**Who needs it**
- An operator hires out electric longboards and flies large survey model aircraft. It wants one sensorless brushless outrunner motor for both fleets, so that it stocks one spare.
- It runs and repairs the machines in its own workshop.

**Performance**
- 400 rpm/V on 22.2 V: 8,880 rpm unloaded, in either direction
- Peak input 1,780 W from an existing sensorless 80 A controller
- 1.1 N·m for hours in moving air, 1.9 N·m for a few seconds
- Belt pull 145 N at the lasting torque and 250 N at the peak, centred 10.75 mm in front of the mounting face
- Propeller thrust 60 N, away from the mounting face
- Bearings good for 600 hours at the lasting belt pull

**Size and mass**
- At most 55 mm across and 68 mm deep behind the mounting face, leads apart
- At most 400 g

**Must fit**
- Vehicle plate: four M4 screws on a 30 mm circle, entering up to 6 mm; 17 mm centre hole
- Pulley: 8 mm bore, on at least 19 mm of shaft in front of the mounting face
- Propeller carrier at the far end: 12 mm pilot bore, four M3 screws on an 18 mm circle, entering up to 6 mm
- Controller: 4 mm female bullet sockets; leads at least 80 mm long

**Use and repair**
- Outdoors in dry weather, with dust and grit from paths
- Opens for cleaning with common hand tools, without unsoldering
- Worn bearings can be changed without scrapping the motor

**Making it**
- 5,000 a year, mid-priced
- The maker is a small turning and milling shop. Its budget allows small press tools, but no casting or moulding dies. Assembly is by hand.

# The design

**What the numbers ask for**

400 rpm/V fixes the torque constant: 60 / (2π × 400) = 0.0239 N·m/A. The lasting 1.1 N·m needs about 46 A and the peak 1.9 N·m needs 80 A, which is all the controller gives. There is no current to spare, so the winding must hit its constant closely.

The belt pulls on an overhung shaft. The propeller pulls the rotor off the stator. Mass is the tightest limit, so I stay at 50 mm diameter and don't use the 55 mm allowed.

**Layout**

The bell turns round a fixed core. The core sits on a tube that grows out of the base, and the shaft runs in bearings inside the base and the tube. The pulley end leaves through the base, close to the front bearings. The bell hangs from an end cap on the shaft's other end.

| Choice | Option | Result |
|---|---|---|
| Teeth and magnets | **12 and 14** | Winding factor 0.933 |
| | 9 and 12 | Factor 0.866; more flux per pole asks for a 1.75 mm can wall instead of 1.5, about 12 g more |
| Connection | **Delta, 6 turns a tooth** | 400 rpm/V |
| | Star, 3 or 4 turns | About 460 or 350 rpm/V; neither fits |
| Front bearing | One 688 (8 × 16 × 5) | Carries 145 × 56.75 / 41.7 = 197 N; about 500 h, too short |
| | **Two 688, side by side** | About 700 h, estimated |
| | One 608 (8 × 22 × 7) | Lasts longest, but its 11 mm seat radius reaches the inner ends of the air slots and comes within 2 mm of the M4 holes |

The bearing lives take a rating of about 1.25 kN and 8,500 rpm. The second 688 shares only part of the pull. I estimate 174 N on the outer one at the lasting pull.

**Core and winding**

The core is 41 mm across and 85 × 0.35 = 29.75 mm long. I estimate 0.16 mWb through each tooth. A phase has 24 turns over four teeth, so 0.16 mWb × 24 × 0.933 × 7 pole pairs = 0.025 V·s/rad, or about 380 rpm/V. That is within 5% of the target and no better than the flux estimate. Teeth 3.2 mm wide then run at 0.16 mWb / (3.2 × 29.75 mm²) = 1.7 T, so they can't be much narrower.

Six turns of 1.2 mm wire at 1.33 mm pitch fill a tooth from yoke to shoe in one layer. A phase is about 1.9 m long and has 29 mΩ, so the delta shows 19.3 mΩ. At 46 A that gives 46² × 0.0193 = 41 W cold and about 58 W hot, before iron loss. This only lasts with air through the coils.

**Air through the motor**

Nine slots in the base, 5 mm wide and 7.5 mm deep, let air in. It passes between the coils and leaves through eight notches in the cap, whose sides act as fan blades. Three more slots, over the lead exit, stay blind at 1.5 mm.

**The bell**

Fourteen arc magnets are glued inside a steel can. At 8,880 rpm each presses outward with 0.0044 kg × 930² × 0.022 m = 84 N, into the can and not against its glue. The air gap is 0.5 mm. The can's 1.5 mm wall carries half a pole's flux at about 1.8 T, so it must be steel and can't be much thinner.

The can is a 0.05 mm press fit on the cap. The shaft is a 0.03 mm press fit in the cap's bore. At about 100 MPa and a friction of 0.1, its 8 mm of effective length holds about 8 N·m cold and 5 hot, against 1.9 needed. Two M3 set screws on flats back it up.

**Holding the rotor in**

A circlip in front of the bearings takes the propeller's 60 N. The groove's shoulder sees 60 N / 4.8 mm² = 13 MPa. The magnets' centre lies 0.9 mm nearer the base than the core's, so the core draws the bell back against the circlip and it doesn't rattle.

The aluminium tube grows more than the steel shaft: 46 mm × 11 × 10⁻⁶ × 100 K = 0.05 mm. Cold end play is therefore 0.08 mm, set by choosing the front washer's thickness.

**Shaft strength**

Bending is greatest at the outer front bearing: 250 N × 15.05 mm = 3.8 N·m, or 75 MPa in 8 mm. The circlip groove sees 70 MPa before its notch effect, which can be fivefold, and the load reverses every turn. Its fatigue strength isn't shown: the corner radius must be set and the sum done before release.

**Pieces**

| Piece | Material | Process | What it asks of the shape |
|---|---|---|---|
| Base with tube | Aluminium 6061-T6 | Turned, milled, anodised | Slots and bays reachable from the ends; the gate from the side |
| Lamination | M270-35A | Progressive die | 425,000 a year pay for the die; one flat outline |
| Phase winding | Enamelled copper | Wound on the teeth, varnished | Openings between the shoes wide enough for the wire |
| End cap | Aluminium 6061-T6 | Turned, milled, drilled, anodised | Spigot and bore in one chucking |
| Can | Mild steel S235 | Turned from tube, coated | Plain ring |
| Shaft | 100Cr6 | Turned, milled, hardened, ground | Two ground diameters |
| Thrust washer | Brass C260 | Stamped | One outline for every thickness |

Bought: two 688ZZ and one MR148ZZ bearing, N42SH magnets, core key, set screws, circlip, leads, plugs, heat-shrink, and epoxy for the 0.2 mm slot coat and the lead anchor.

**Leads**

Three 3 mm leads are soldered to the phase ends and leave through a gate 13 mm wide. The gate is open toward the core, so the wired core drops in with nothing to thread. Epoxy behind the wall is wider than the gate and keeps a pull off the solder. The M4 holes are blind, so a long screw bottoms before it reaches a lead. Swapping any two plugs reverses the motor.

**Assembly**

1. Bond the bearings into the base and lay the key in its seat.
2. Bond and coat the stack, wind it, solder and sleeve the leads, and varnish it.
3. Glue the core on the tube, bed the leads in epoxy and fit the plugs.
4. Press the can on the cap, glue the magnets in, press the shaft in, tighten the set screws and balance the bell.
5. Slide the rear washer on the shaft and lower the bell in a guide, because the magnets pull hard. Gauge and fit the front washer, then the circlip.

**Service**

With the pulley off, circlip pliers reach the ring through the plate's 17 mm hole. The bell then slides off backward and the leads stay connected. The bearings are bonded, because a light press fit would loosen in hot aluminium. Changing one means heating the base and pulling it out by its inner ring.

**Check against the brief**

- 400 rpm/V, 8,880 rpm: to be tested; it rests on the flux estimate. That gives 380 × 22.2 = 8,440 rpm, so the flux must be computed and the core's length matched to it.
- 1,780 W peak input: 80 A × 22.2 V; heating to be tested.
- 1.1 N·m lasting, 1.9 N·m peak: to be tested. I expect the winding near 130 °C at 46 A. At 400 rpm/V, 80 A gives 1.91 N·m before iron loss and drag, which are still to be worked out.
- Either direction: met, by swapping two plugs.
- Belt pull: not shown until the groove's fatigue is settled; 75 MPa at 250 N in the plain shaft.
- Bearings, 600 h: to be tested; about 700 h estimated. How the pair shares the pull must be calculated first. Steady running at the peak pull would cut this to about 140 h.
- Thrust 60 N: met, 13 MPa in the groove, where even soft steel bears 200.
- Diameter and depth: met, 50 mm of 55 and 61 mm of 68.
- Mass 400 g: **missed**, about 430 g plus some 12 g of leads. The core weighs 135 g, can 72, magnets 62, copper 58, shaft 32 and the rest about 70. Taking 3 mm off the active length saves 30 g but costs a tenth of the torque per amp, so I keep it; reaching 400 g this way takes about 4.2 mm off and leaves some 1.6 N·m of the 1.9 at 80 A. I can't release the motor until the buyer has answered: may it weigh 442 g?
- Plate, pulley, carrier and plugs: met; the M4 threads are 7 mm deep and the M3 6.5 mm, for 6 mm of screw; the boss is 12 mm, the plugs 4 mm, and 21.5 mm of shaft stands out, against 19. It is plain, so the pulley has to grip it by clamping.
- Leads 80 mm: met, about 90 mm.
- Dust and grit: to be tested. Only the bearings are shielded, and the cooling air carries grit past the magnets. If it jams the 0.5 mm gap, the base's slots need a mesh.
- Opening with hand tools: **missed**. Circlip pliers open it and nothing is unsoldered, but refitting the bell after cleaning needs a guide, which is no common hand tool. Without one the magnets can snatch the can down onto fingers at the base, so a guide that keeps hands out of that gap must be made and tried before release, and the operator's workshop must get one with its first motors. It has to hold the bell back over at least the last 31 mm, where the magnets pass over the core; their pull there, and a grip that bears it, are still to be worked out. The model doesn't have this guide yet, and its core still has the full active length.
- Bearing change: to be tested; the heat must spare the winding, the core's bond and the 125 °C exit sleeve, so choose the compound by the heat that frees it.
- Making: met; turning, milling and press tools, no casting or moulding dies.
- Price: not costed; quotes, also for the lamination die, are needed before release.

One more trade-off: the core is glued to the base, so a burnt winding costs the whole stator.

design.py (build123d, millimetres) builds the pieces and their assembly, and ends with product, the parts list, where each made piece names the folder of its shop programs. Its other words: bodies: what moves as one, the first standing still; joins: how the copies of a body hold; joints: a tree, each at 0 in the pose drawn; flexible: thin and springy; cables: drawn only; order: each copy with the way it comes from, and how far; show: about six seconds of the product at work; stands: false if it is held, hung or bolted down; mounted: what a wall, door or bench holds; in_place: wound, tied or threaded where it sits; yearly: how many are made in a year; spec: the ratings, loads, sizes and flows of such a product; drives: what moves each axis.

FILE: design.py
"""Sensorless brushless outrunner motor, 5065 class: 12 teeth, 14 magnets, 400 rpm/V, 80 A."""

import math
from itertools import accumulate

from build123d import *


# Stations (_Z) run along the shaft, from the mounting face toward the end cap.
MOTOR_R = 25
EDGE = 0.3  # edge break and lead-in
LEAD_IN = 0.5

# Base
FACE_R = 21.6
CONE_Z = 9.2
FACE_BLEND, RIM_BLEND = 0.4, 3  # at the two ends of the cone
BASE_H = 10.3
PLATE_T = 3.5
POCKET_R = 21.4  # at the plate; the wall follows the cone out to the rim
RIM_BORE_R = 23.3
POCKET_FILLET = 0.5  # left by the cutter
RIB_W, RIB_Z = 7, 9  # a rib holds each mounting hole and shuts it off from the leads
BAY_R, BAY_FILLET = 9.7, 4.2  # inner side and corners of the bays between the ribs
HUB_R, HUB_Z = 9.5, 12  # round the front bearings
NECK_R, NECK_Z = 9, 13  # the hub narrows inside the links of the winding
RECESS_R, RECESS_DEPTH = 9.2, 1.5  # funnel in front of the bearing
TUBE_D = 15.9  # 0.1 under the core's bore, for retaining compound
RELIEF_W, RELIEF_D = 1, 15.4  # lets the core sit flat on its shoulder
TUBE_BORE = 12
TUBE_END_Z = 48
SLOT_W = 5
SLOT_DEPTH = 7.5
GROOVE_DEPTH = 1.5  # the three slots over the lead exit stay blind
SLOT_STEP = 22.5
SLOT_GROUP = ((-SLOT_STEP, 11), (0, 14), (SLOT_STEP, 11))  # angle, radius of the inner end
MOUNT_PCD = 30  # standard face of 50 mm outrunners: 4 x M4 on a 30 mm circle
MOUNT_THREAD, MOUNT_PITCH = 4, 0.7
MOUNT_DEPTH, MOUNT_DRILLED = 7, 8.1  # blind, with a flat floor; screws may enter 6 mm
MOUNT_COUNT = 4
MOUNT_ANGLE = 45
GATE_W, GATE_Z, GATE_FILLET = 13, 4.5, 2.5  # lead exit, open to the rim so that the wired core drops straight in
KEY_W, KEY_L = 2, 10  # DIN 6885 A 2 x 2 x 10
KEY_Z, KEYSEAT_R = 32.5, 6.8
KEYWAY_R, KEYWAY_W = 9, KEY_W + 0.1

# Bearings: bore, outside, width
FRONT_BEARING = (8, 16, 5)  # 688ZZ
FRONT_BEARINGS = 2  # side by side, to share the pull of a belt
REAR_BEARING = (8, 14, 4)  # MR148ZZ
SEAT_PLAY = 0.025  # for retaining compound, which still holds when the aluminium is hot
FRONT_BEARING_Z = 1.8
FRONT_SEAT_Z = FRONT_BEARING_Z + FRONT_BEARINGS * FRONT_BEARING[2]
REAR_BEARING_Z = TUBE_END_Z - REAR_BEARING[2]
RING_T = 0.9
SHIELD_SINK, SHIELD_GAP = 0.3, 0.1
LAND_H, LAND_SINK = 0.4, 0.8  # the inner ring is stepped down under each shield
SHIELD_NICKS = 12  # in the rolled rim of a shield
WASHER_OD, WASHER_ID, WASHER_T = 10.5, 8.2, 0.5
END_PLAY = 0.08

# Core
TEETH = 12
SHEET_T = 0.35
SHEETS = 85
CORE_Z = 17.5
CORE_L = SHEETS * SHEET_T
CORE_R = 20.5
CORE_BORE = 16
YOKE_R = 10.5
TOOTH_W = 3.2
SHOE_W = 8
SHOE_R = 19.3  # underside of the shoe
SHEET_FILLET = 0.3
COAT_T = 0.2  # epoxy on the slots and end faces

# Winding: A a b B C c a A B b c C in delta; 24 turns a phase give about 400 rpm/V and 20 milliohms between leads
PHASES = 3
WIRE_D = 1.2
ENAMEL = 0.04  # room for it is left all round the wire
TURNS = 6
TURN_PITCH = 1.33
FIRST_TURN_R = 11.75
LEG_SIDE = TOOTH_W / 2 + COAT_T + ENAMEL + WIRE_D / 2  # from the middle of a tooth to the wire's centre
PHASE_COILS = ((1, -1), (0, 1), (6, -1), (7, 1))  # tooth and sense, in the order of winding
WIRE_BEND = 1.5
CROSSOVER_Z = 13.4  # from one coil of a pair to the other
LINK_R = 10.6  # from one pair to the other, half round the neck with 1 mm of air, and climbing so that the three links nest
LINK_Z = (13, 15.2)
LINK_STEP, LINK_BEND = 20, 6
JOINT_R, JOINT_Z, JOINT_LAP = 14.7, 13, 6  # pigtail: a start and an end come out side by side, and a lead is soldered along them
JOINT_SLEEVE_L = 10  # goes on over the free end of the pigtail

# Rotor
CAN_Z = 11
CAN_L = 40
CAN_BORE = 47
CAN_EDGE = 0.1
POLES = 14
MAGNET_W, MAGNET_L = 8, 30
MAGNET_Z = CORE_Z - 1  # the core draws the bell back against its circlip, so that it doesn't rattle
AIR_GAP = 0.5
GLUE_LINE = 0.05
CAP_Z = CAN_Z + CAN_L
CAP_FACE_Z = 58.5
CAP_BEVEL_R, CAP_BEVEL_Z = 24, 56.4
BOSS_D, BOSS_Z = 12, 61
NOTCHES = 8
NOTCH_W = 8.5
NOTCH_END_R = 13
NOTCH_Z = 53.3
NOTCH_EDGE = 0.8
SPIGOT_D = CAN_BORE + 0.05  # press fit in the can
SPIGOT_BORE_R = 22
MAGNET_SEAT_Z = MAGNET_Z + MAGNET_L
SPIGOT_Z = MAGNET_SEAT_Z - 1.5  # fingers between the magnets
MAGNET_SEAT_W = MAGNET_W + 0.2
VENT_R, VENT_Z = 15, 54  # ring channel that the notches open into
WEB_Z = 52
CAP_HUB_R = 7
NOSE_R = WASHER_OD / 2  # bears on the rear washer
NOSE_Z = TUBE_END_Z + WASHER_T + END_PLAY
NOSE_H = 1
CAP_BORE = 8
PUSH_HOLE = 6.5  # leaves a stop for the shaft and lets it be pressed out
CARRIER_PCD, CARRIER_COUNT, CARRIER_THREAD, CARRIER_PITCH = 18, 4, 3, 0.5  # for a propeller carrier, whose screws may enter 6 mm; inside the ring of coils, so that longer ones miss them
CARRIER_ANGLE = 180 / CARRIER_COUNT
SET_SCREW_D, SET_SCREW_PITCH, SET_SCREW_L = 3, 0.5, 8
SET_SCREW_Z = 55.2
SET_SCREW_ANGLES = (0, 180)  # opposite, so that the bell stays in balance
SHAFT_D = 7.99  # 8 g6: slides through the bearings and into a pulley
SHAFT_SEAT_D = 8.03  # press fit in the cap
SHAFT_OUT = 21.5
SHAFT_END_Z = 60
SHAFT_SEAT_Z = NOSE_Z + 0.5
SHAFT_TIP = 0.8
FLAT_R, FLAT_L = 3.5, 6

# Circlip DIN 471 8 x 0.8 and its groove
CLIP_T, CLIP_LUG, CLIP_BACK, CLIP_HOLE, CLIP_LUG_W, CLIP_GAP = 0.8, 3.2, 1.5, 1.2, 2.4, 1.8
CLIP_GROOVE_D, CLIP_GROOVE_W = 7.6, 0.9
CLIP_Z = FRONT_BEARING_Z - WASHER_T - CLIP_T

# Leads and plugs
LEAD_D = 3  # 12 AWG: 3.3 mm2 of fine strands, 2.4 across, in thin coloured sleeving
SHRINK_T = 0.3
# The leads gather in the exit sleeve from a row to a bundle: radius, height of the two outer ones, how far these lie to each side, and how far the middle one lies behind them
GATHER = ((22, 7.7, 4, 0.2), (26, 6.4, 3.1, 0.8), (31, 5.8, 2.3, 2.1), (36, 5.7, 1.7, 2.6), (41, 5.7, 1.6, 2.7), (45, 5.7, 1.6, 2.7))
EXIT_T, EXIT_PLAY = 0.4, 0.1
ANCHOR_R, ANCHOR_Z, ANCHOR_W, ANCHOR_SINK = 19.5, 11.5, 16, 0.4  # epoxy round the leads, wider behind the wall than the gate
SQUEEZE = 0.08  # of a sleeve on its plug
PLUG_D, PLUG_L = 4, 11  # 4 mm bullet connector
CUP_D, CUP_L, CUP_DEPTH = 4.4, 5, 3.5
PLUG_COLLAR, PLUG_WAIST, PLUG_NOSE = 2, 3.2, 2
LEAVES, SLIT_W = 6, 0.3
PLUG_TAIL, PLUG_SHOULDER = 6.5, 1.2  # heat-shrink on the lead behind the cup, and its rise to the cup
LEAD_COLOURS = {"black": "#23282a", "yellow": "#d3cf7a", "red": "#c8404a"}

BASE_CLOCK = -22.5
ROTOR_CLOCK = 29.5
PLUG_Z = (CUP_D - SQUEEZE) / 2 + SHRINK_T
PLUG_SPOTS = {"black": (-6.4, 115, 88), "yellow": (0, 124, 79), "red": (12.5, 114.5, 71)}  # x, y and heading of each cup
# The red one runs round the hub.
ROUTES = {
    "yellow": (0, -1, [(13.3, 10.1, 10.8), (17.3, 6.3, 9.8)], 1,
               [((0.5, 56, 5), (-0.55, 1, -0.1)), ((-3.8, 73, 4.4), (0, 1, -0.03)), ((-3, 92, 3.4), (0.05, 1, -0.05)), ((-2.2, 108, 2.4), (0.07, 1, 0))]),
    "red": (1, 1, [(-11.2, -12.3, 11), (-6.2, -15.3, 10.9), (-0.7, -14.9, 10.7), (6.3, -9.4, 10.8), (10.8, -5.3, 11.4), (15.7, -1.4, 10.4)], 0,
            [((4.5, 57, 2.4), (-0.4, 1, -0.15)), ((1.2, 70, 1.6), (0.03, 1, 0)), ((5.8, 92, 1.6), (0.3, 1, 0))]),
    "black": (2, 1, [(16, -5.8, 10.6), (19.1, -4.5, 9.3)], -1,
              [((0, 55, 1.9), (-0.6, 1, -0.08)), ((-5.6, 72, 1.6), (-0.05, 1, 0)), ((-5.6, 96, 1.7), (0, 1, 0.03))]),
}


def polar(radius, angle, z=0.0):
    return Vector(radius, 0, z).rotate(Axis.Z, angle)


def base_slots():
    """Angle, inner end and depth of each cooling slot; the first group lies over the lead exit."""
    return [(360 / MOUNT_COUNT * group + angle, end, SLOT_DEPTH if group else GROOVE_DEPTH) for group in range(MOUNT_COUNT) for angle, end in SLOT_GROUP]


def radial_slot(angle, end, width):
    """Outline of a slot that runs from a round inner end out through the rim."""
    with BuildSketch(mode=Mode.PRIVATE) as outline:
        with PolarLocations(end + MOTOR_R / 2, 1, angle):
            SlotOverall(MOTOR_R, width)
    return outline.sketch


def pocket_radius(z):
    return POCKET_R + (RIM_BORE_R - POCKET_R) * (z - PLATE_T) / (RIB_Z - PLATE_T)


def bay_room():
    """The room between two ribs, on +x."""
    with BuildPart(mode=Mode.PRIVATE) as bay:
        for z in (PLATE_T, RIB_Z):
            with BuildSketch(Plane.XY.offset(z)) as outline:
                Circle(pocket_radius(z))
                Circle(BAY_R, mode=Mode.SUBTRACT)
                with Locations((RIB_W / 2 / math.sin(math.radians(MOUNT_ANGLE)), 0)):
                    Rectangle(MOTOR_R, MOTOR_R, rotation=-MOUNT_ANGLE, align=Align.MIN, mode=Mode.INTERSECT)
                fillet(outline.vertices().filter_by(lambda v: abs(v.Y) > 1), BAY_FILLET)
        loft(ruled=True)
        fillet(bay.faces().sort_by(Axis.Z)[0].edges(), POCKET_FILLET)
    return bay.part


def gate_outline():
    """The lead gate as seen from +x, with a lead-in at the rim; it lies inside the wall."""
    flank = [(GATE_W / 2, GATE_Z), (GATE_W / 2, BASE_H - LEAD_IN), (GATE_W / 2 + 2 * LEAD_IN, BASE_H + LEAD_IN)]
    with BuildSketch(mode=Mode.PRIVATE) as outline:
        Polygon(*flank, *[(-y, z) for y, z in reversed(flank)], align=None)
        fillet(outline.vertices().group_by(Axis.Y)[0], GATE_FILLET)
    return Plane.YZ.offset(ANCHOR_R) * outline.sketch


def make_base():
    front_r, rear_r, tube_r, bore_r = (FRONT_BEARING[1] + SEAT_PLAY) / 2, (REAR_BEARING[1] + SEAT_PLAY) / 2, TUBE_D / 2, TUBE_BORE / 2
    bay = bay_room()
    with BuildPart() as base:
        with BuildSketch(Plane.XZ) as section:
            Polygon((front_r, RECESS_DEPTH), (RECESS_R, 0), (FACE_R, 0), (MOTOR_R, CONE_Z), (MOTOR_R, BASE_H - EDGE), (MOTOR_R - EDGE, BASE_H),
                    (RIM_BORE_R, BASE_H), (RIM_BORE_R, RIB_Z), (HUB_R, RIB_Z), (HUB_R, HUB_Z), (NECK_R, NECK_Z), (NECK_R, CORE_Z - EDGE), (NECK_R - EDGE, CORE_Z),
                    (RELIEF_D / 2, CORE_Z), (RELIEF_D / 2, CORE_Z + RELIEF_W), (tube_r, CORE_Z + RELIEF_W),
                    (tube_r, TUBE_END_Z - EDGE), (tube_r - EDGE, TUBE_END_Z), (rear_r + EDGE, TUBE_END_Z), (rear_r, TUBE_END_Z - EDGE),
                    (rear_r, REAR_BEARING_Z), (bore_r, REAR_BEARING_Z), (bore_r, FRONT_SEAT_Z), (front_r, FRONT_SEAT_Z), align=None)
            for corner, blend in (((FACE_R, 0), FACE_BLEND), ((MOTOR_R, CONE_Z), RIM_BLEND)):
                fillet(section.vertices().sort_by_distance(corner)[0], blend)
        revolve(axis=Axis.Z)
        # bays between the ribs
        with PolarLocations(0, MOUNT_COUNT):
            add(bay, mode=Mode.SUBTRACT)
        # cooling slots, their edges broken
        for angle, end, depth in base_slots():
            extrude(radial_slot(angle, end, SLOT_W), amount=depth, mode=Mode.SUBTRACT)
            extrude(radial_slot(angle, end - EDGE, SLOT_W + 2 * EDGE), amount=EDGE, taper=45, mode=Mode.SUBTRACT)
        # mounting holes
        with Locations(Rot(180, 0, 0)):
            with PolarLocations(MOUNT_PCD / 2, MOUNT_COUNT, MOUNT_ANGLE):
                CounterSinkHole(MOUNT_THREAD / 2, MOUNT_THREAD / 2 + EDGE, MOUNT_DEPTH, 90)
                Cylinder((MOUNT_THREAD - MOUNT_PITCH) / 2, MOUNT_DRILLED, align=(Align.CENTER, Align.CENTER, Align.MAX), mode=Mode.SUBTRACT)
        # lead gate
        extrude(gate_outline(), amount=MOTOR_R, mode=Mode.SUBTRACT)
        # keyseat
        with BuildSketch(Plane.YZ.offset(KEYSEAT_R)):
            with Locations((0, KEY_Z)):
                SlotOverall(KEY_L, KEY_W, rotation=90)
        extrude(amount=KEY_W, mode=Mode.SUBTRACT)
    return base.part


def core_outline(grow=0.0):
    """Yoke, teeth and shoes; grow thickens them toward the slots."""
    with BuildSketch(mode=Mode.PRIVATE) as outline:
        Circle(YOKE_R + grow)
        with PolarLocations(0, TEETH):
            Rectangle(CORE_R, TOOTH_W + 2 * grow, align=(Align.MIN, Align.CENTER))
        with PolarLocations(SHOE_R - grow, TEETH):
            Rectangle(TOOTH_W, SHOE_W + 2 * grow, align=(Align.MIN, Align.CENTER))
        Circle(CORE_R, mode=Mode.INTERSECT)
        roots = outline.vertices().filter_by(lambda v: math.hypot(v.X, v.Y) < math.hypot(SHOE_R - grow, TOOTH_W))
        fillet(roots, SHEET_FILLET + COAT_T - grow)
    return outline.sketch


def make_lamination():
    with BuildPart() as sheet:
        with BuildSketch():
            add(core_outline())
            Circle(CORE_BORE / 2, mode=Mode.SUBTRACT)
            Rectangle(KEYWAY_R, KEYWAY_W, align=(Align.MIN, Align.CENTER), mode=Mode.SUBTRACT)
        extrude(amount=SHEET_T)
    return sheet.part


def make_core_insulation():
    with BuildPart() as coat:
        with BuildSketch(Plane.XY.offset(-COAT_T)):
            add(core_outline(COAT_T))
            Circle(NECK_R + COAT_T, mode=Mode.SUBTRACT)  # the bore and the seat stay bare
        extrude(amount=CORE_L + 2 * COAT_T)
        extrude(core_outline(), amount=CORE_L, mode=Mode.SUBTRACT)
    return coat.part


def coil_corners(tooth, sense, outward):
    """One coil: where its first leg starts, the corners of its end turns with their radius, and where its last leg ends."""
    turns = range(TURNS) if outward else reversed(range(TURNS))
    legs = [Vector(FIRST_TURN_R + turn * TURN_PITCH, side * LEG_SIDE).rotate(Axis.Z, tooth * 360 / TEETH) for turn in turns for side in (-sense, sense)]
    corners = []
    for n, (leg, next_leg) in enumerate(zip(legs, legs[1:])):
        bend = (next_leg - leg).length / 2
        z = CORE_Z - COAT_T - bend if n % 2 else CORE_Z + CORE_L + COAT_T + bend
        corners += [(leg + (0, 0, z), bend), (next_leg + (0, 0, z), bend)]
    return legs[0], corners, legs[-1]


ROOT_ANGLE = math.degrees(math.atan2(LEG_SIDE, FIRST_TURN_R))
JOINT_ANGLE = 2 * 360 / TEETH + ROOT_ANGLE  # one tooth on from a phase's start
LEAD_Z = JOINT_Z - math.sqrt(((LEAD_D + WIRE_D) / 2) ** 2 - (WIRE_D / 2) ** 2)  # the lead lies against both wires


def phase_corners():
    """The wire of one phase from start to end, as corners with their bend radius."""
    def at(spot, z, bend=WIRE_BEND):
        return spot + (0, 0, z), bend

    def tail(angle, side):
        """Into a pigtail, on its inner or outer side; both wires point the same way."""
        spots = (-JOINT_SLEEVE_L / 2 - WIRE_BEND - (side > 0) * WIRE_D, JOINT_LAP / 2)
        return [at(Vector(JOINT_R + side * WIRE_D / 2, along).rotate(Axis.Z, angle), JOINT_Z) for along in spots]

    first, second, third, fourth = (coil_corners(tooth, sense, n % 2 == 0) for n, (tooth, sense) in enumerate(PHASE_COILS))
    low, high = LINK_Z
    corner_r = LINK_R / math.cos(math.radians(LINK_STEP / 2))
    link = [at(polar(corner_r, ROOT_ANGLE + angle), low + (high - low) * angle / 180, LINK_BEND) for angle in range(LINK_STEP, 180, LINK_STEP)]
    last_joint = JOINT_ANGLE + 2 * 360 / PHASES
    return [*tail(JOINT_ANGLE, -1)[::-1], at(first[0], JOINT_Z), *first[1],
            at(first[2], CROSSOVER_Z), at(second[0], CROSSOVER_Z), *second[1],
            at(second[2], low), *link, at(third[0], high), *third[1],
            at(third[2], CROSSOVER_Z), at(fourth[0], CROSSOVER_Z), *fourth[1],
            at(fourth[2], JOINT_Z), at(polar(JOINT_R, last_joint - 2 * 360 / TEETH), JOINT_Z, LINK_BEND), *tail(last_joint, 1)]


def make_phase_winding():
    corners = phase_corners()
    here = corners[0][0]
    with BuildPart() as winding:
        with BuildLine() as path:
            for (before, _), (corner, bend), (after, _) in zip(corners, corners[1:], corners[2:]):
                way_in, way_out = (corner - before).normalized(), (after - corner).normalized()
                setback = bend * math.tan(math.radians(way_in.get_angle(way_out)) / 2)
                arc_start, arc_end = corner - way_in * setback, corner + way_out * setback
                if (arc_start - here).length > 0.001:
                    Line(here, arc_start)
                TangentArc(arc_start, arc_end, tangent=way_in)
                here = arc_end
            Line(here, corners[-1][0])
        with BuildSketch(Plane(corners[0][0], z_dir=corners[1][0] - corners[0][0])):
            Circle(WIRE_D / 2)
        sweep(path=path.wire())
    return winding.part


def make_can():
    bore_r = CAN_BORE / 2
    with BuildPart() as can:
        with BuildSketch(Plane.XZ):
            Polygon((bore_r + EDGE, 0), (MOTOR_R - CAN_EDGE, 0), (MOTOR_R, CAN_EDGE), (MOTOR_R, CAN_L - CAN_EDGE), (MOTOR_R - CAN_EDGE, CAN_L),
                    (bore_r + LEAD_IN, CAN_L), (bore_r, CAN_L - 2 * LEAD_IN), (bore_r, EDGE), align=None)
        revolve(axis=Axis.Z)
    return can.part


def make_magnet():
    with BuildPart() as magnet:
        with BuildSketch():
            Circle(CAN_BORE / 2 - GLUE_LINE)
            Circle(CORE_R + AIR_GAP, mode=Mode.SUBTRACT)
            Rectangle(MOTOR_R, MAGNET_W, align=(Align.MIN, Align.CENTER), mode=Mode.INTERSECT)
        extrude(amount=MAGNET_L)
        chamfer(magnet.edges().filter_by(Axis.Z), EDGE)
    return magnet.part


def make_end_cap():
    bore_r, boss_r, spigot_r = CAP_BORE / 2, BOSS_D / 2, SPIGOT_D / 2
    with BuildPart() as cap:
        with BuildSketch(Plane.XZ):
            Polygon((bore_r + EDGE, NOSE_Z), (NOSE_R, NOSE_Z), (NOSE_R, NOSE_Z + NOSE_H), (CAP_HUB_R, NOSE_Z + NOSE_H), (CAP_HUB_R, WEB_Z), (VENT_R, WEB_Z),
                    (VENT_R, VENT_Z), (SPIGOT_BORE_R, VENT_Z), (SPIGOT_BORE_R, SPIGOT_Z), (spigot_r - EDGE, SPIGOT_Z), (spigot_r, SPIGOT_Z + 2 * LEAD_IN),
                    (spigot_r, CAP_Z), (MOTOR_R, CAP_Z), (MOTOR_R, CAP_BEVEL_Z), (CAP_BEVEL_R, CAP_FACE_Z), (boss_r, CAP_FACE_Z),
                    (boss_r, BOSS_Z - EDGE), (boss_r - EDGE, BOSS_Z), (PUSH_HOLE / 2, BOSS_Z), (PUSH_HOLE / 2, SHAFT_END_Z), (bore_r, SHAFT_END_Z),
                    (bore_r, NOSE_Z + EDGE), align=None)
        revolve(axis=Axis.Z)
        # notches: fan blades and air outlets, their edges broken
        for n in range(NOTCHES):
            angle = n * 360 / NOTCHES
            extrude(Pos(0, 0, NOTCH_Z) * radial_slot(angle, NOTCH_END_R, NOTCH_W), amount=CAP_FACE_Z - NOTCH_Z, mode=Mode.SUBTRACT)
            extrude(Pos(0, 0, CAP_FACE_Z) * radial_slot(angle, NOTCH_END_R - NOTCH_EDGE, NOTCH_W + 2 * NOTCH_EDGE), amount=NOTCH_EDGE, dir=(0, 0, -1), taper=45, mode=Mode.SUBTRACT)
        # seats that space the magnets and stop them
        with BuildSketch(Plane.XY.offset(SPIGOT_Z)):
            with PolarLocations(SPIGOT_BORE_R, POLES):
                Rectangle(MAGNET_SEAT_W / 2, MAGNET_SEAT_W)
        extrude(amount=MAGNET_SEAT_Z - SPIGOT_Z, mode=Mode.SUBTRACT)
        # propeller carrier holes
        with Locations((0, 0, CAP_FACE_Z)):
            with PolarLocations(CARRIER_PCD / 2, CARRIER_COUNT, CARRIER_ANGLE):
                CounterSinkHole(CARRIER_THREAD / 2, CARRIER_THREAD / 2 + EDGE, CAP_FACE_Z - WEB_Z, 90)
        # set screw holes, from the ends of two notches
        for angle in SET_SCREW_ANGLES:
            with BuildSketch(Plane((0, 0, SET_SCREW_Z), z_dir=polar(1, angle))):
                Circle(SET_SCREW_D / 2)
            extrude(amount=VENT_R, mode=Mode.SUBTRACT)
    return cap.part


def make_shaft():
    r, seat_r, groove_r = SHAFT_D / 2, SHAFT_SEAT_D / 2, CLIP_GROOVE_D / 2
    with BuildPart() as shaft:
        with BuildSketch(Plane.XZ) as section:
            Polygon((0, -SHAFT_OUT), (r, -SHAFT_OUT), (r, CLIP_Z), (groove_r, CLIP_Z), (groove_r, CLIP_Z + CLIP_GROOVE_W), (r, CLIP_Z + CLIP_GROOVE_W),
                    (r, SHAFT_SEAT_Z), (seat_r, SHAFT_SEAT_Z), (seat_r, SHAFT_END_Z - 2 * LEAD_IN), (seat_r - EDGE, SHAFT_END_Z), (0, SHAFT_END_Z), align=None)
            fillet(section.vertices().group_by(Axis.Y)[0].sort_by(Axis.X)[-1], SHAFT_TIP)
        revolve(axis=Axis.Z)
        # flats for the set screws
        for angle in SET_SCREW_ANGLES:
            with BuildSketch(Plane(polar(FLAT_R, angle, SET_SCREW_Z), x_dir=(0, 0, 1), z_dir=polar(1, angle))):
                Rectangle(FLAT_L, SHAFT_D)
            extrude(amount=r, mode=Mode.SUBTRACT)
    return shaft.part


def make_thrust_washer():
    with BuildPart() as washer:
        with BuildSketch():
            Circle(WASHER_OD / 2)
            Circle(WASHER_ID / 2, mode=Mode.SUBTRACT)
        extrude(amount=WASHER_T)
    return washer.part


def make_outer_ring(bore, outside, width):
    """Outer ring of a ball bearing, with its two shields."""
    lip_r, ring_r = bore / 2 + RING_T + SHIELD_GAP, outside / 2 - RING_T
    with BuildPart() as ring:
        with BuildSketch(Plane.XZ) as section:
            with Locations((ring_r, 0)):
                Rectangle(RING_T, width, align=Align.MIN)
            chamfer(section.vertices().group_by(Axis.X)[-1], EDGE)
            with Locations((lip_r, SHIELD_SINK)):
                Rectangle(ring_r - lip_r, width - 2 * SHIELD_SINK, align=Align.MIN)
            with Locations((lip_r, width / 2)):
                Rectangle(2 * LAND_H, width - 2 * (LAND_SINK - SHIELD_GAP), mode=Mode.SUBTRACT)
            with Locations((ring_r - EDGE, SHIELD_SINK), (ring_r - EDGE, width - SHIELD_SINK)):
                Circle(EDGE / 2, mode=Mode.SUBTRACT)  # groove inside the rim that holds the shield
        revolve(axis=Axis.Z)
        with Locations((0, 0, SHIELD_SINK), (0, 0, width - SHIELD_SINK)):
            with PolarLocations(ring_r - EDGE * 0.6, SHIELD_NICKS):
                Box(EDGE, EDGE, 1.5 * EDGE, mode=Mode.SUBTRACT)
    return ring.part


def make_inner_ring(bore, outside, width):
    with BuildPart() as ring:
        with BuildSketch(Plane.XZ) as section:
            with Locations((bore / 2, 0)):
                Rectangle(RING_T, width, align=Align.MIN)
            chamfer(section.vertices().group_by(Axis.X)[0], EDGE / 2)
            with Locations((bore / 2 + RING_T, LAND_SINK)):
                Rectangle(LAND_H, width - 2 * LAND_SINK, align=Align.MIN)
        revolve(axis=Axis.Z)
    return ring.part


def make_circlip():
    inner, across = CLIP_GROOVE_D / 2, (CLIP_GAP + CLIP_LUG_W) / 2
    back, lug = inner + 0.8 * CLIP_BACK, CLIP_GAP / 2 + CLIP_LUG_W
    down = math.sqrt((inner + CLIP_LUG - CLIP_HOLE) ** 2 - across**2)
    with BuildPart() as clip:
        with BuildSketch() as flat:
            with Locations((0, 0.2 * CLIP_BACK)):
                Circle(back)  # off centre: the ring thins toward its lugs
            Polygon((-back, 0), (-lug, -inner - CLIP_LUG), (lug, -inner - CLIP_LUG), (back, 0), align=None)  # the lugs run straight out of the ring
            Circle(inner + CLIP_LUG, mode=Mode.INTERSECT)
            Circle(inner, mode=Mode.SUBTRACT)
            Rectangle(CLIP_GAP, inner + 2 * CLIP_LUG, align=(Align.CENTER, Align.MAX), mode=Mode.SUBTRACT)
            fillet(flat.vertices().filter_by(lambda v: v.Y < -inner / 2), 0.15 * CLIP_BACK)
            with Locations((-across, -down), (across, -down)):
                Circle(CLIP_HOLE / 2, mode=Mode.SUBTRACT)  # for the pliers
        extrude(amount=CLIP_T)
    return clip.part


def make_set_screw():
    with BuildPart() as screw:
        with BuildSketch():
            Circle(SET_SCREW_D / 2)
        extrude(amount=-SET_SCREW_L)
        chamfer(screw.edges().sort_by(Axis.Z)[0], LEAD_IN)
        with BuildSketch():
            RegularPolygon(SET_SCREW_D / 4, 6, major_radius=False)
        extrude(amount=-SET_SCREW_D / 2, mode=Mode.SUBTRACT)
    return screw.part


def make_core_key():
    with BuildPart() as key:
        with BuildSketch():
            SlotOverall(KEY_L, KEY_W)
        extrude(amount=KEY_W)
        chamfer(key.faces().sort_by(Axis.Z)[0].edges() + key.faces().sort_by(Axis.Z)[-1].edges(), KEY_W / 10)
    return key.part


def make_joint_sleeve():
    """Heat-shrink round a pigtail and its lead, along z."""
    with BuildPart() as sleeve:
        for grow, mode in ((SHRINK_T, Mode.ADD), (0, Mode.SUBTRACT)):
            drop, lead_r, wire_r = JOINT_Z - LEAD_Z, LEAD_D / 2 + grow, WIRE_D / 2 + grow
            with BuildSketch(Plane.XY.offset(-JOINT_SLEEVE_L / 2)):
                SlotCenterToCenter(WIRE_D, 2 * wire_r)
                with Locations((0, -drop)):
                    Circle(lead_r)
                Polygon((-lead_r, -drop), (lead_r, -drop), (WIRE_D / 2 + wire_r, 0), (-WIRE_D / 2 - wire_r, 0), align=None)
            extrude(amount=JOINT_SLEEVE_L, mode=mode)
    return sleeve.part


def gathered(place):
    """Centres of one lead along the exit sleeve; its place in the row is -1, 0 or 1."""
    return [Vector(radius, place * side, z + (0 if place else behind)) for radius, z, side, behind in GATHER]


def lead_path(colour):
    """A lead's centre line from the mouth of its joint sleeve to the end of the exit sleeve."""
    joint, side, inside, place, _ = ROUTES[colour]
    angle = JOINT_ANGLE + joint * 360 / PHASES
    mouth = Vector(JOINT_R, side * JOINT_SLEEVE_L / 2, LEAD_Z).rotate(Axis.Z, angle)
    stops = [mouth, *map(Vector, inside), *gathered(place)]
    run = [0, *accumulate((b - a).length for a, b in zip(stops, stops[1:]))]
    return stops, Edge.make_spline(stops, [polar(side, angle + 90), Vector(1, 0, 0)], parameters=run, scale=False)


def bundle(grow):
    """The room of the three leads along the exit sleeve, grown all round."""
    with BuildPart(mode=Mode.PRIVATE) as room:
        for centres in zip(*map(gathered, (-1, 1, 0))):
            with BuildSketch(Plane.YZ.offset(centres[0].X)):
                Polygon(*[(centre.Y, centre.Z) for centre in centres], align=None)
                offset(amount=LEAD_D / 2 + EXIT_PLAY + grow)
        loft()
    return room.part


def make_exit_sleeve():
    """Heat-shrink of an even wall, shrunk on the leads before the core goes on; it guards them against chafing and takes no pull."""
    outside, inside = bundle(EXIT_T), bundle(0)
    with BuildPart() as sleeve:
        add(outside)
        add(inside, mode=Mode.SUBTRACT)
    return sleeve.part


def make_lead_anchor():
    """Epoxy that shuts the gate and grips each lead; it bears on the inside of the wall, so that a pull never reaches the pigtails."""
    sleeve, floor = bundle(EXIT_T), PLATE_T + POCKET_FILLET
    paths = [path.trim(stops[-len(GATHER) - 2], stops[1 - len(GATHER)]) for stops, path in map(lead_path, ROUTES)]
    with BuildPart(mode=Mode.PRIVATE) as wall:
        with BuildSketch(Plane.XZ):
            Polygon((POCKET_R, PLATE_T), (MOTOR_R, PLATE_T), (MOTOR_R, BASE_H), (RIM_BORE_R, BASE_H), (RIM_BORE_R, RIB_Z), align=None)
        revolve(axis=Axis.Z)
        extrude(gate_outline(), amount=MOTOR_R, mode=Mode.SUBTRACT)
    with BuildPart() as anchor:
        with BuildSketch(Plane.XZ):
            face_r, rim_r = FACE_R - ANCHOR_SINK, MOTOR_R - ANCHOR_SINK
            Polygon((ANCHOR_R, 0), (face_r, 0), (rim_r, CONE_Z), (rim_r, BASE_H), (RIM_BORE_R - LEAD_IN, BASE_H), (ANCHOR_R, ANCHOR_Z), align=None)
        revolve(axis=Axis.Z)
        with BuildSketch(Plane.YZ):
            with Locations((0, floor)):
                RectangleRounded(ANCHOR_W, ANCHOR_Z, BAY_FILLET, align=(Align.CENTER, Align.MIN))
        extrude(amount=MOTOR_R, mode=Mode.INTERSECT)
        add([wall.part, sleeve], mode=Mode.SUBTRACT)
        for path in paths:
            with BuildSketch(Plane(path @ 0, z_dir=path % 0)):
                Circle(LEAD_D / 2)
            sweep(path=path, mode=Mode.SUBTRACT)
    return anchor.part


def make_bullet_plug():
    """Along z from the mouth of the solder cup."""
    r, cup_r, waist_r, tip = PLUG_D / 2, CUP_D / 2, PLUG_WAIST / 2, CUP_L + PLUG_L
    collar, nose = CUP_L + PLUG_COLLAR, tip - PLUG_NOSE
    with BuildPart() as plug:
        with BuildSketch(Plane.XZ) as section:
            with BuildLine():
                Polyline((waist_r, nose), (r, nose), (r, tip), (0, tip), (0, CUP_DEPTH), (LEAD_D / 2, CUP_DEPTH), (LEAD_D / 2, 0), (cup_r, 0),
                         (cup_r, CUP_L), (r, CUP_L), (r, collar), (waist_r, collar))
                ThreePointArc((waist_r, collar), (r, (collar + nose) / 2), (waist_r, nose))
            make_face()
            fillet(section.vertices().group_by(Axis.Y)[-1].sort_by(Axis.X)[-1], PLUG_NOSE * 0.6)
        revolve(axis=Axis.Z)
        # slits between the spring leaves
        with BuildSketch(Plane.XY.offset(collar + LEAD_IN)):
            with PolarLocations(r, LEAVES):
                Rectangle(waist_r, SLIT_W)
        extrude(amount=nose - collar - 2 * LEAD_IN, mode=Mode.SUBTRACT)
    return plug.part


def make_plug_sleeve():
    lead_r, cup_r = LEAD_D / 2, (CUP_D - SQUEEZE) / 2
    inside = [(lead_r, -PLUG_TAIL), (lead_r, -PLUG_SHOULDER), (cup_r, 0), (cup_r, CUP_L)]
    with BuildPart() as sleeve:
        with BuildSketch(Plane.XZ) as section:
            Polygon(*[(r + SHRINK_T, z) for r, z in inside], *inside[::-1], align=None)
            for r, z in inside[1:3]:
                fillet(section.vertices().sort_by_distance((r + SHRINK_T, z))[0], PLUG_SHOULDER)
        revolve(axis=Axis.Z)
    return sleeve.part


MOTOR = Plane((0, 0, MOTOR_R), x_dir=(0, 1, 0), z_dir=(1, 0, 0)).location
STATOR = MOTOR * Rot(0, 0, BASE_CLOCK)
ROTOR = MOTOR * Rot(0, 0, ROTOR_CLOCK)
FRONT_STATIONS = [FRONT_BEARING_Z + n * FRONT_BEARING[2] for n in range(FRONT_BEARINGS)]
PHASE_ANGLES = [n * 360 / PHASES for n in range(PHASES)]
JOINTS = [Rot(0, 0, JOINT_ANGLE + angle) * Pos(JOINT_R, 0, JOINT_Z) * Rot(90, 0, 0) for angle in PHASE_ANGLES]
PLUGS = {colour: Plane((x, y, PLUG_Z), z_dir=polar(1, heading)).location for colour, (x, y, heading) in PLUG_SPOTS.items()}


def spot(place, *point):
    return list((place * Pos(*point)).position)


def way(place, *direction):
    return list(((place * Pos(*direction)).position - place.position).normalized())


def lead(colour):
    joint, side, _, _, outside = ROUTES[colour]
    points, path = lead_path(colour)
    stops = [(STATOR * JOINTS[joint], (0, LEAD_Z - JOINT_Z, side * JOINT_LAP / 2), (0, 0, -side))]
    stops += [(STATOR, point, path.tangent_at(point)) for point in points]
    stops += [(Location(), point, direction) for point, direction in outside]
    stops += [(PLUGS[colour], (0, 0, along), (0, 0, 1)) for along in (-PLUG_TAIL, CUP_DEPTH)]
    return {"d": LEAD_D, "finish": f"{LEAD_COLOURS[colour]} rubber", "through": [["stator", spot(place, *point), way(place, *direction)] for place, point, direction in stops]}


if __name__ == "__main__":
    lamination, winding, magnet, washer = make_lamination(), make_phase_winding(), make_magnet(), make_thrust_washer()
    set_screw, joint_sleeve, plug, plug_sleeve = make_set_screw(), make_joint_sleeve(), make_bullet_plug(), make_plug_sleeve()
    outer_ring, inner_ring = make_outer_ring(*FRONT_BEARING), make_inner_ring(*FRONT_BEARING)
    assembly = Compound(children=[
        STATOR * make_base(),  # Base-1
        *[STATOR * Pos(0, 0, z) * outer_ring for z in FRONT_STATIONS],  # Front bearing outer ring
        STATOR * Pos(0, 0, REAR_BEARING_Z) * make_outer_ring(*REAR_BEARING),  # Rear bearing outer ring-1
        STATOR * Pos(KEYSEAT_R, 0, KEY_Z) * Rot(0, 90, 0) * make_core_key(),  # Core key-1
        *[STATOR * Pos(0, 0, CORE_Z + n * SHEET_T) * lamination for n in range(SHEETS)],  # Lamination
        STATOR * Pos(0, 0, CORE_Z) * make_core_insulation(),  # Core insulation-1
        *[STATOR * Rot(0, 0, angle) * winding for angle in PHASE_ANGLES],  # Phase winding
        *[STATOR * place * joint_sleeve for place in JOINTS],  # Joint sleeve
        STATOR * make_exit_sleeve(),  # Exit sleeve-1
        STATOR * make_lead_anchor(),  # Lead anchor-1
        *[place * plug for place in PLUGS.values()],  # Bullet plug
        *[place * plug_sleeve for place in PLUGS.values()],  # Plug sleeve
        ROTOR * make_end_cap(),  # End cap-1
        ROTOR * Pos(0, 0, CAN_Z) * make_can(),  # Can-1
        *[ROTOR * Rot(0, 0, n * 360 / POLES) * Pos(0, 0, MAGNET_Z) * magnet for n in range(0, POLES, 2)],  # North magnet
        *[ROTOR * Rot(0, 0, n * 360 / POLES) * Pos(0, 0, MAGNET_Z) * magnet for n in range(1, POLES, 2)],  # South magnet
        ROTOR * make_shaft(),  # Shaft-1
        *[ROTOR * Rot(0, 0, angle) * Pos(FLAT_R + SET_SCREW_L, 0, SET_SCREW_Z) * Rot(0, 90, 0) * set_screw for angle in SET_SCREW_ANGLES],  # Set screw
        *[ROTOR * Pos(0, 0, z) * inner_ring for z in FRONT_STATIONS],  # Front bearing inner ring
        ROTOR * Pos(0, 0, REAR_BEARING_Z) * make_inner_ring(*REAR_BEARING),  # Rear bearing inner ring-1
        *[ROTOR * Pos(0, 0, z) * washer for z in (FRONT_BEARING_Z - WASHER_T, TUBE_END_Z)],  # Thrust washer
        ROTOR * Pos(0, 0, CLIP_Z) * make_circlip(),  # Circlip-1
    ])


def copies(name, count):
    return [f"{name}-{n + 1}" for n in range(count)]


STACK, WINDINGS = copies("Lamination", SHEETS), copies("Phase winding", PHASES)
MAGNETS = copies("North magnet", POLES // 2) + copies("South magnet", POLES // 2)
OUTER_RINGS, INNER_RINGS = copies("Front bearing outer ring", FRONT_BEARINGS), copies("Front bearing inner ring", FRONT_BEARINGS)
FRONT, REAR = [-1, 0, 0], [1, 0, 0]
RED = "#b8303f anodised aluminium"
FRONT_UNIT = {"bought": "ball bearing 688ZZ 8 x 16 x 5", "material": "bearing steel 100Cr6", "finish": "polished steel"}
REAR_UNIT = {"bought": "ball bearing MR148ZZ 8 x 14 x 4", "material": "bearing steel 100Cr6", "finish": "polished steel"}
MAGNET = {"material": "neodymium", "finish": "nickel", "grams": 4.4}
SHRINK = {"material": "TPE", "finish": "black rubber", "flexible": True}

product = {
    "name": "Brushless outrunner motor 5065, 400 rpm/V",
    "yearly": 5000,
    "pieces": {
        "Base": {"folder": "base", "material": "aluminium 6061-T6", "finish": RED},
        "Lamination": {"folder": "lamination", "material": "electrical steel M270-35A", "finish": "grey steel"},
        "Phase winding": {"folder": "phase_winding", "material": "copper", "finish": "copper", "flexible": True},
        "End cap": {"folder": "end_cap", "material": "aluminium 6061-T6", "finish": RED},
        "Can": {"folder": "can", "material": "mild steel S235", "finish": "#1a1e1f paint"},
        "Shaft": {"folder": "shaft", "material": "bearing steel 100Cr6", "finish": "polished steel"},
        "Thrust washer": {"folder": "thrust_washer", "material": "brass C260", "finish": "brass"},
        "Core insulation": {"bought": "epoxy resin powder for slot insulation, class H, fused on 0.2 thick", "material": "epoxy resin", "finish": "#2f7a3c plastic", "grams": 2.8},
        "Core key": {"bought": "parallel key DIN6885 A 2 x 2 x 10, steel C45", "material": "steel C45", "finish": "bright steel", "grams": 0.3},
        "Front bearing outer ring": {**FRONT_UNIT, "grams": 2.9},
        "Front bearing inner ring": {**FRONT_UNIT, "grams": 0.9},
        "Rear bearing outer ring": {**REAR_UNIT, "grams": 1.5},
        "Rear bearing inner ring": {**REAR_UNIT, "grams": 0.7},
        "North magnet": {"bought": "arc magnet N42SH 30 x 8 x 2.5, north pole inward", **MAGNET},
        "South magnet": {"bought": "arc magnet N42SH 30 x 8 x 2.5, south pole inward", **MAGNET},
        "Set screw": {"bought": "ISO4026 M3x8"},
        "Circlip": {"bought": "shaft circlip DIN 471 8 x 0.8, groove 7.6 x 0.9", "material": "spring steel", "finish": "steel", "grams": 0.235, "flexible": True},
        "Bullet plug": {"bought": "bullet connector plug 4 mm, male, gold-plated, 80 A", "material": "brass", "finish": "gold", "grams": 1.3},
        "Plug sleeve": {"bought": "heat-shrink tube 6 mm, black", **SHRINK, "grams": 0.06},
        "Joint sleeve": {"bought": "heat-shrink tube 5 mm, FKM, black, 200 C", **SHRINK, "material": "rubber FKM", "grams": 0.06},
        "Exit sleeve": {"bought": "heat-shrink tube 12 mm, black, 125 C", **SHRINK, "grams": 0.25},
        "Lead anchor": {"bought": "epoxy resin paste, non-sag, black, 180 C", "material": "epoxy resin", "finish": "black plastic", "grams": 0.3},  # dispensed in place
    },
    "bodies": {
        "stator": ["Base-1"],
        "rotor": ["End cap-1", "Can-1", *MAGNETS, "Shaft-1", *copies("Set screw", 2), *INNER_RINGS, "Rear bearing inner ring-1", *copies("Thrust washer", 2), "Circlip-1"],
    },
    "joins": [
        *[[ring, "Base-1", "glue"] for ring in OUTER_RINGS],  # retaining compound
        ["Rear bearing outer ring-1", "Base-1", "glue"],  # retaining compound
        *[[sheet, below, "glue"] for below, sheet in zip(STACK, STACK[1:])],  # bonding varnish
        *[[sheet, "Base-1", "glue"] for sheet in STACK[math.ceil(RELIEF_W / SHEET_T):]],  # retaining compound, besides the key
        *[["Core insulation-1", sheet, "glue"] for sheet in (STACK[0], STACK[-1])],
        *[[phase, "Core insulation-1", "glue"] for phase in WINDINGS],  # varnish
        *[[WINDINGS[n], WINDINGS[n - 1], "solder"] for n in range(PHASES)],  # stripped ends; each lead is soldered to one pigtail and into its plug
        *[[sleeve, phase, "glue"] for sleeve, phase in zip(copies("Joint sleeve", PHASES), WINDINGS)],  # shrunk on, then fixed by the varnish
        ["Lead anchor-1", "Base-1", "glue"],
        ["Exit sleeve-1", "Lead anchor-1", "glue"],  # shrunk on the leads, its flared end bedded in the epoxy
        *[[sleeve, plug, "press"] for sleeve, plug in zip(copies("Plug sleeve", PHASES), copies("Bullet plug", PHASES))],  # shrunk on
        ["Can-1", "End cap-1", "press"],  # pressed and also bonded
        *[[magnet, "Can-1", "glue"] for magnet in MAGNETS],
        ["Shaft-1", "End cap-1", "press"],
        *[[screw, "End cap-1", "glue"] for screw in copies("Set screw", 2)],  # threadlocker
        ["Circlip-1", "Shaft-1", "snap"],
    ],
    "joints": [{"name": "spin", "type": "hinge", "on": "stator", "moves": "rotor", "at": [FRONT_BEARING_Z, 0, MOTOR_R], "axis": REAR}],
    # 0.024 N m/A; 400 rpm/V x 22.2 V = 8880 rpm unloaded. Rated: 45 A for hours in moving air, with 80 W of loss and the winding near 130 C.
    "drives": [{"joint": "spin", "by": ["Phase winding-1", "North magnet-1"], "rated": 1.1, "peak": 1.9, "speed": 8880 * 6, "brake": False}],
    # One rail: three phases, 22.2 V (six lithium cells), 45 A lasting and 80 A peak, from the vehicle's sensorless controller, which also holds fuse and stop circuit.
    # Yellow lead: start of phase 1 and end of phase 2. Red: start of 2 and end of 3. Black: start of 3 and end of 1. There is no brake, encoder or sensor.
    "cables": [lead(colour) for colour in ROUTES],
    "order": [
        {"put": ["Base-1"]},
        *[{"put": [outer, inner], "from": FRONT, "travel": 16} for outer, inner in zip(OUTER_RINGS[::-1], INNER_RINGS[::-1])],
        {"put": ["Rear bearing outer ring-1", "Rear bearing inner ring-1"], "from": REAR, "travel": 10},
        {"put": ["Core key-1"], "from": way(STATOR, 1, 0, 0), "travel": 25},
        {"group": "wound core", "steps": [
            {"put": STACK[:1]},
            *[{"put": [sheet], "from": REAR, "travel": 5} for sheet in STACK[1:]],
            {"put": ["Core insulation-1"], "in_place": "poured"},
            *[{"put": [phase], "in_place": "wound"} for phase in WINDINGS],
            *[{"put": [sleeve], "from": way(STATOR * place, 0, 0, -1), "travel": 20} for sleeve, place in zip(copies("Joint sleeve", PHASES), JOINTS)],  # after soldering
            {"put": ["Exit sleeve-1"], "in_place": "threaded"},  # over the free ends of the leads, which a jig holds in shape while it is shrunk and the core is varnished
        ]},
        {"put": ["@wound core"], "from": REAR, "travel": 50},  # the sleeved leads drop into the gate
        {"put": ["Lead anchor-1"], "in_place": "poured"},
        {"put": copies("Bullet plug", PHASES), "from": [0, 0, 1], "travel": 15},
        *[{"put": [sleeve], "from": way(place, 0, 0, -1), "travel": 15} for sleeve, place in zip(copies("Plug sleeve", PHASES), PLUGS.values())],
        {"group": "bell", "steps": [
            {"put": ["End cap-1"]},
            {"put": ["Can-1"], "from": FRONT, "travel": 15},
            {"put": MAGNETS[:POLES // 2], "from": FRONT, "travel": 40},
            {"put": MAGNETS[POLES // 2:], "from": FRONT, "travel": 40},
            {"put": ["Shaft-1"], "from": FRONT, "travel": 55},
            *[{"put": [screw], "from": way(ROTOR, *polar(1, angle)), "travel": 25} for screw, angle in zip(copies("Set screw", 2), SET_SCREW_ANGLES)],
            {"put": ["Thrust washer-2"], "from": FRONT, "travel": 75},
        ]},
        {"put": ["@bell"], "from": REAR, "travel": 75},
        {"put": ["Thrust washer-1"], "from": FRONT, "travel": 28},  # picked by gauging from the inner ring to the groove
        {"put": ["Circlip-1"], "from": FRONT, "travel": 28},
    ],
    "show": [{"move": {"spin": 90}, "seconds": 1.2}, {"move": {"spin": 1170}, "seconds": 3, "steady": True}, {"move": {"spin": 720}, "seconds": 1.8}],
    "stands": False,  # it runs only when bolted down; its plate and the four screws belong to the vehicle
    "mounted": ["Base-1"],
    "spec": {
        "grams": 400, "volts": 22.2, "watts": 1780, "size": [SHAFT_OUT + BOSS_Z, None, 2 * MOTOR_R], "mates": [["Base-1", f"PCD {MOUNT_PCD}"]],
        "loads": [{"on": "Shaft-1", "newtons": 250, "way": [0, 0, -1], "at": [-SHAFT_OUT / 2, 0, MOTOR_R]},  # belt pull at the peak torque
                  {"on": "End cap-1", "newtons": 60, "way": REAR, "at": [BOSS_Z, 0, MOTOR_R]},  # propeller thrust
                  {"joint": "spin", "newton_metres": 1.9}],
    },
}
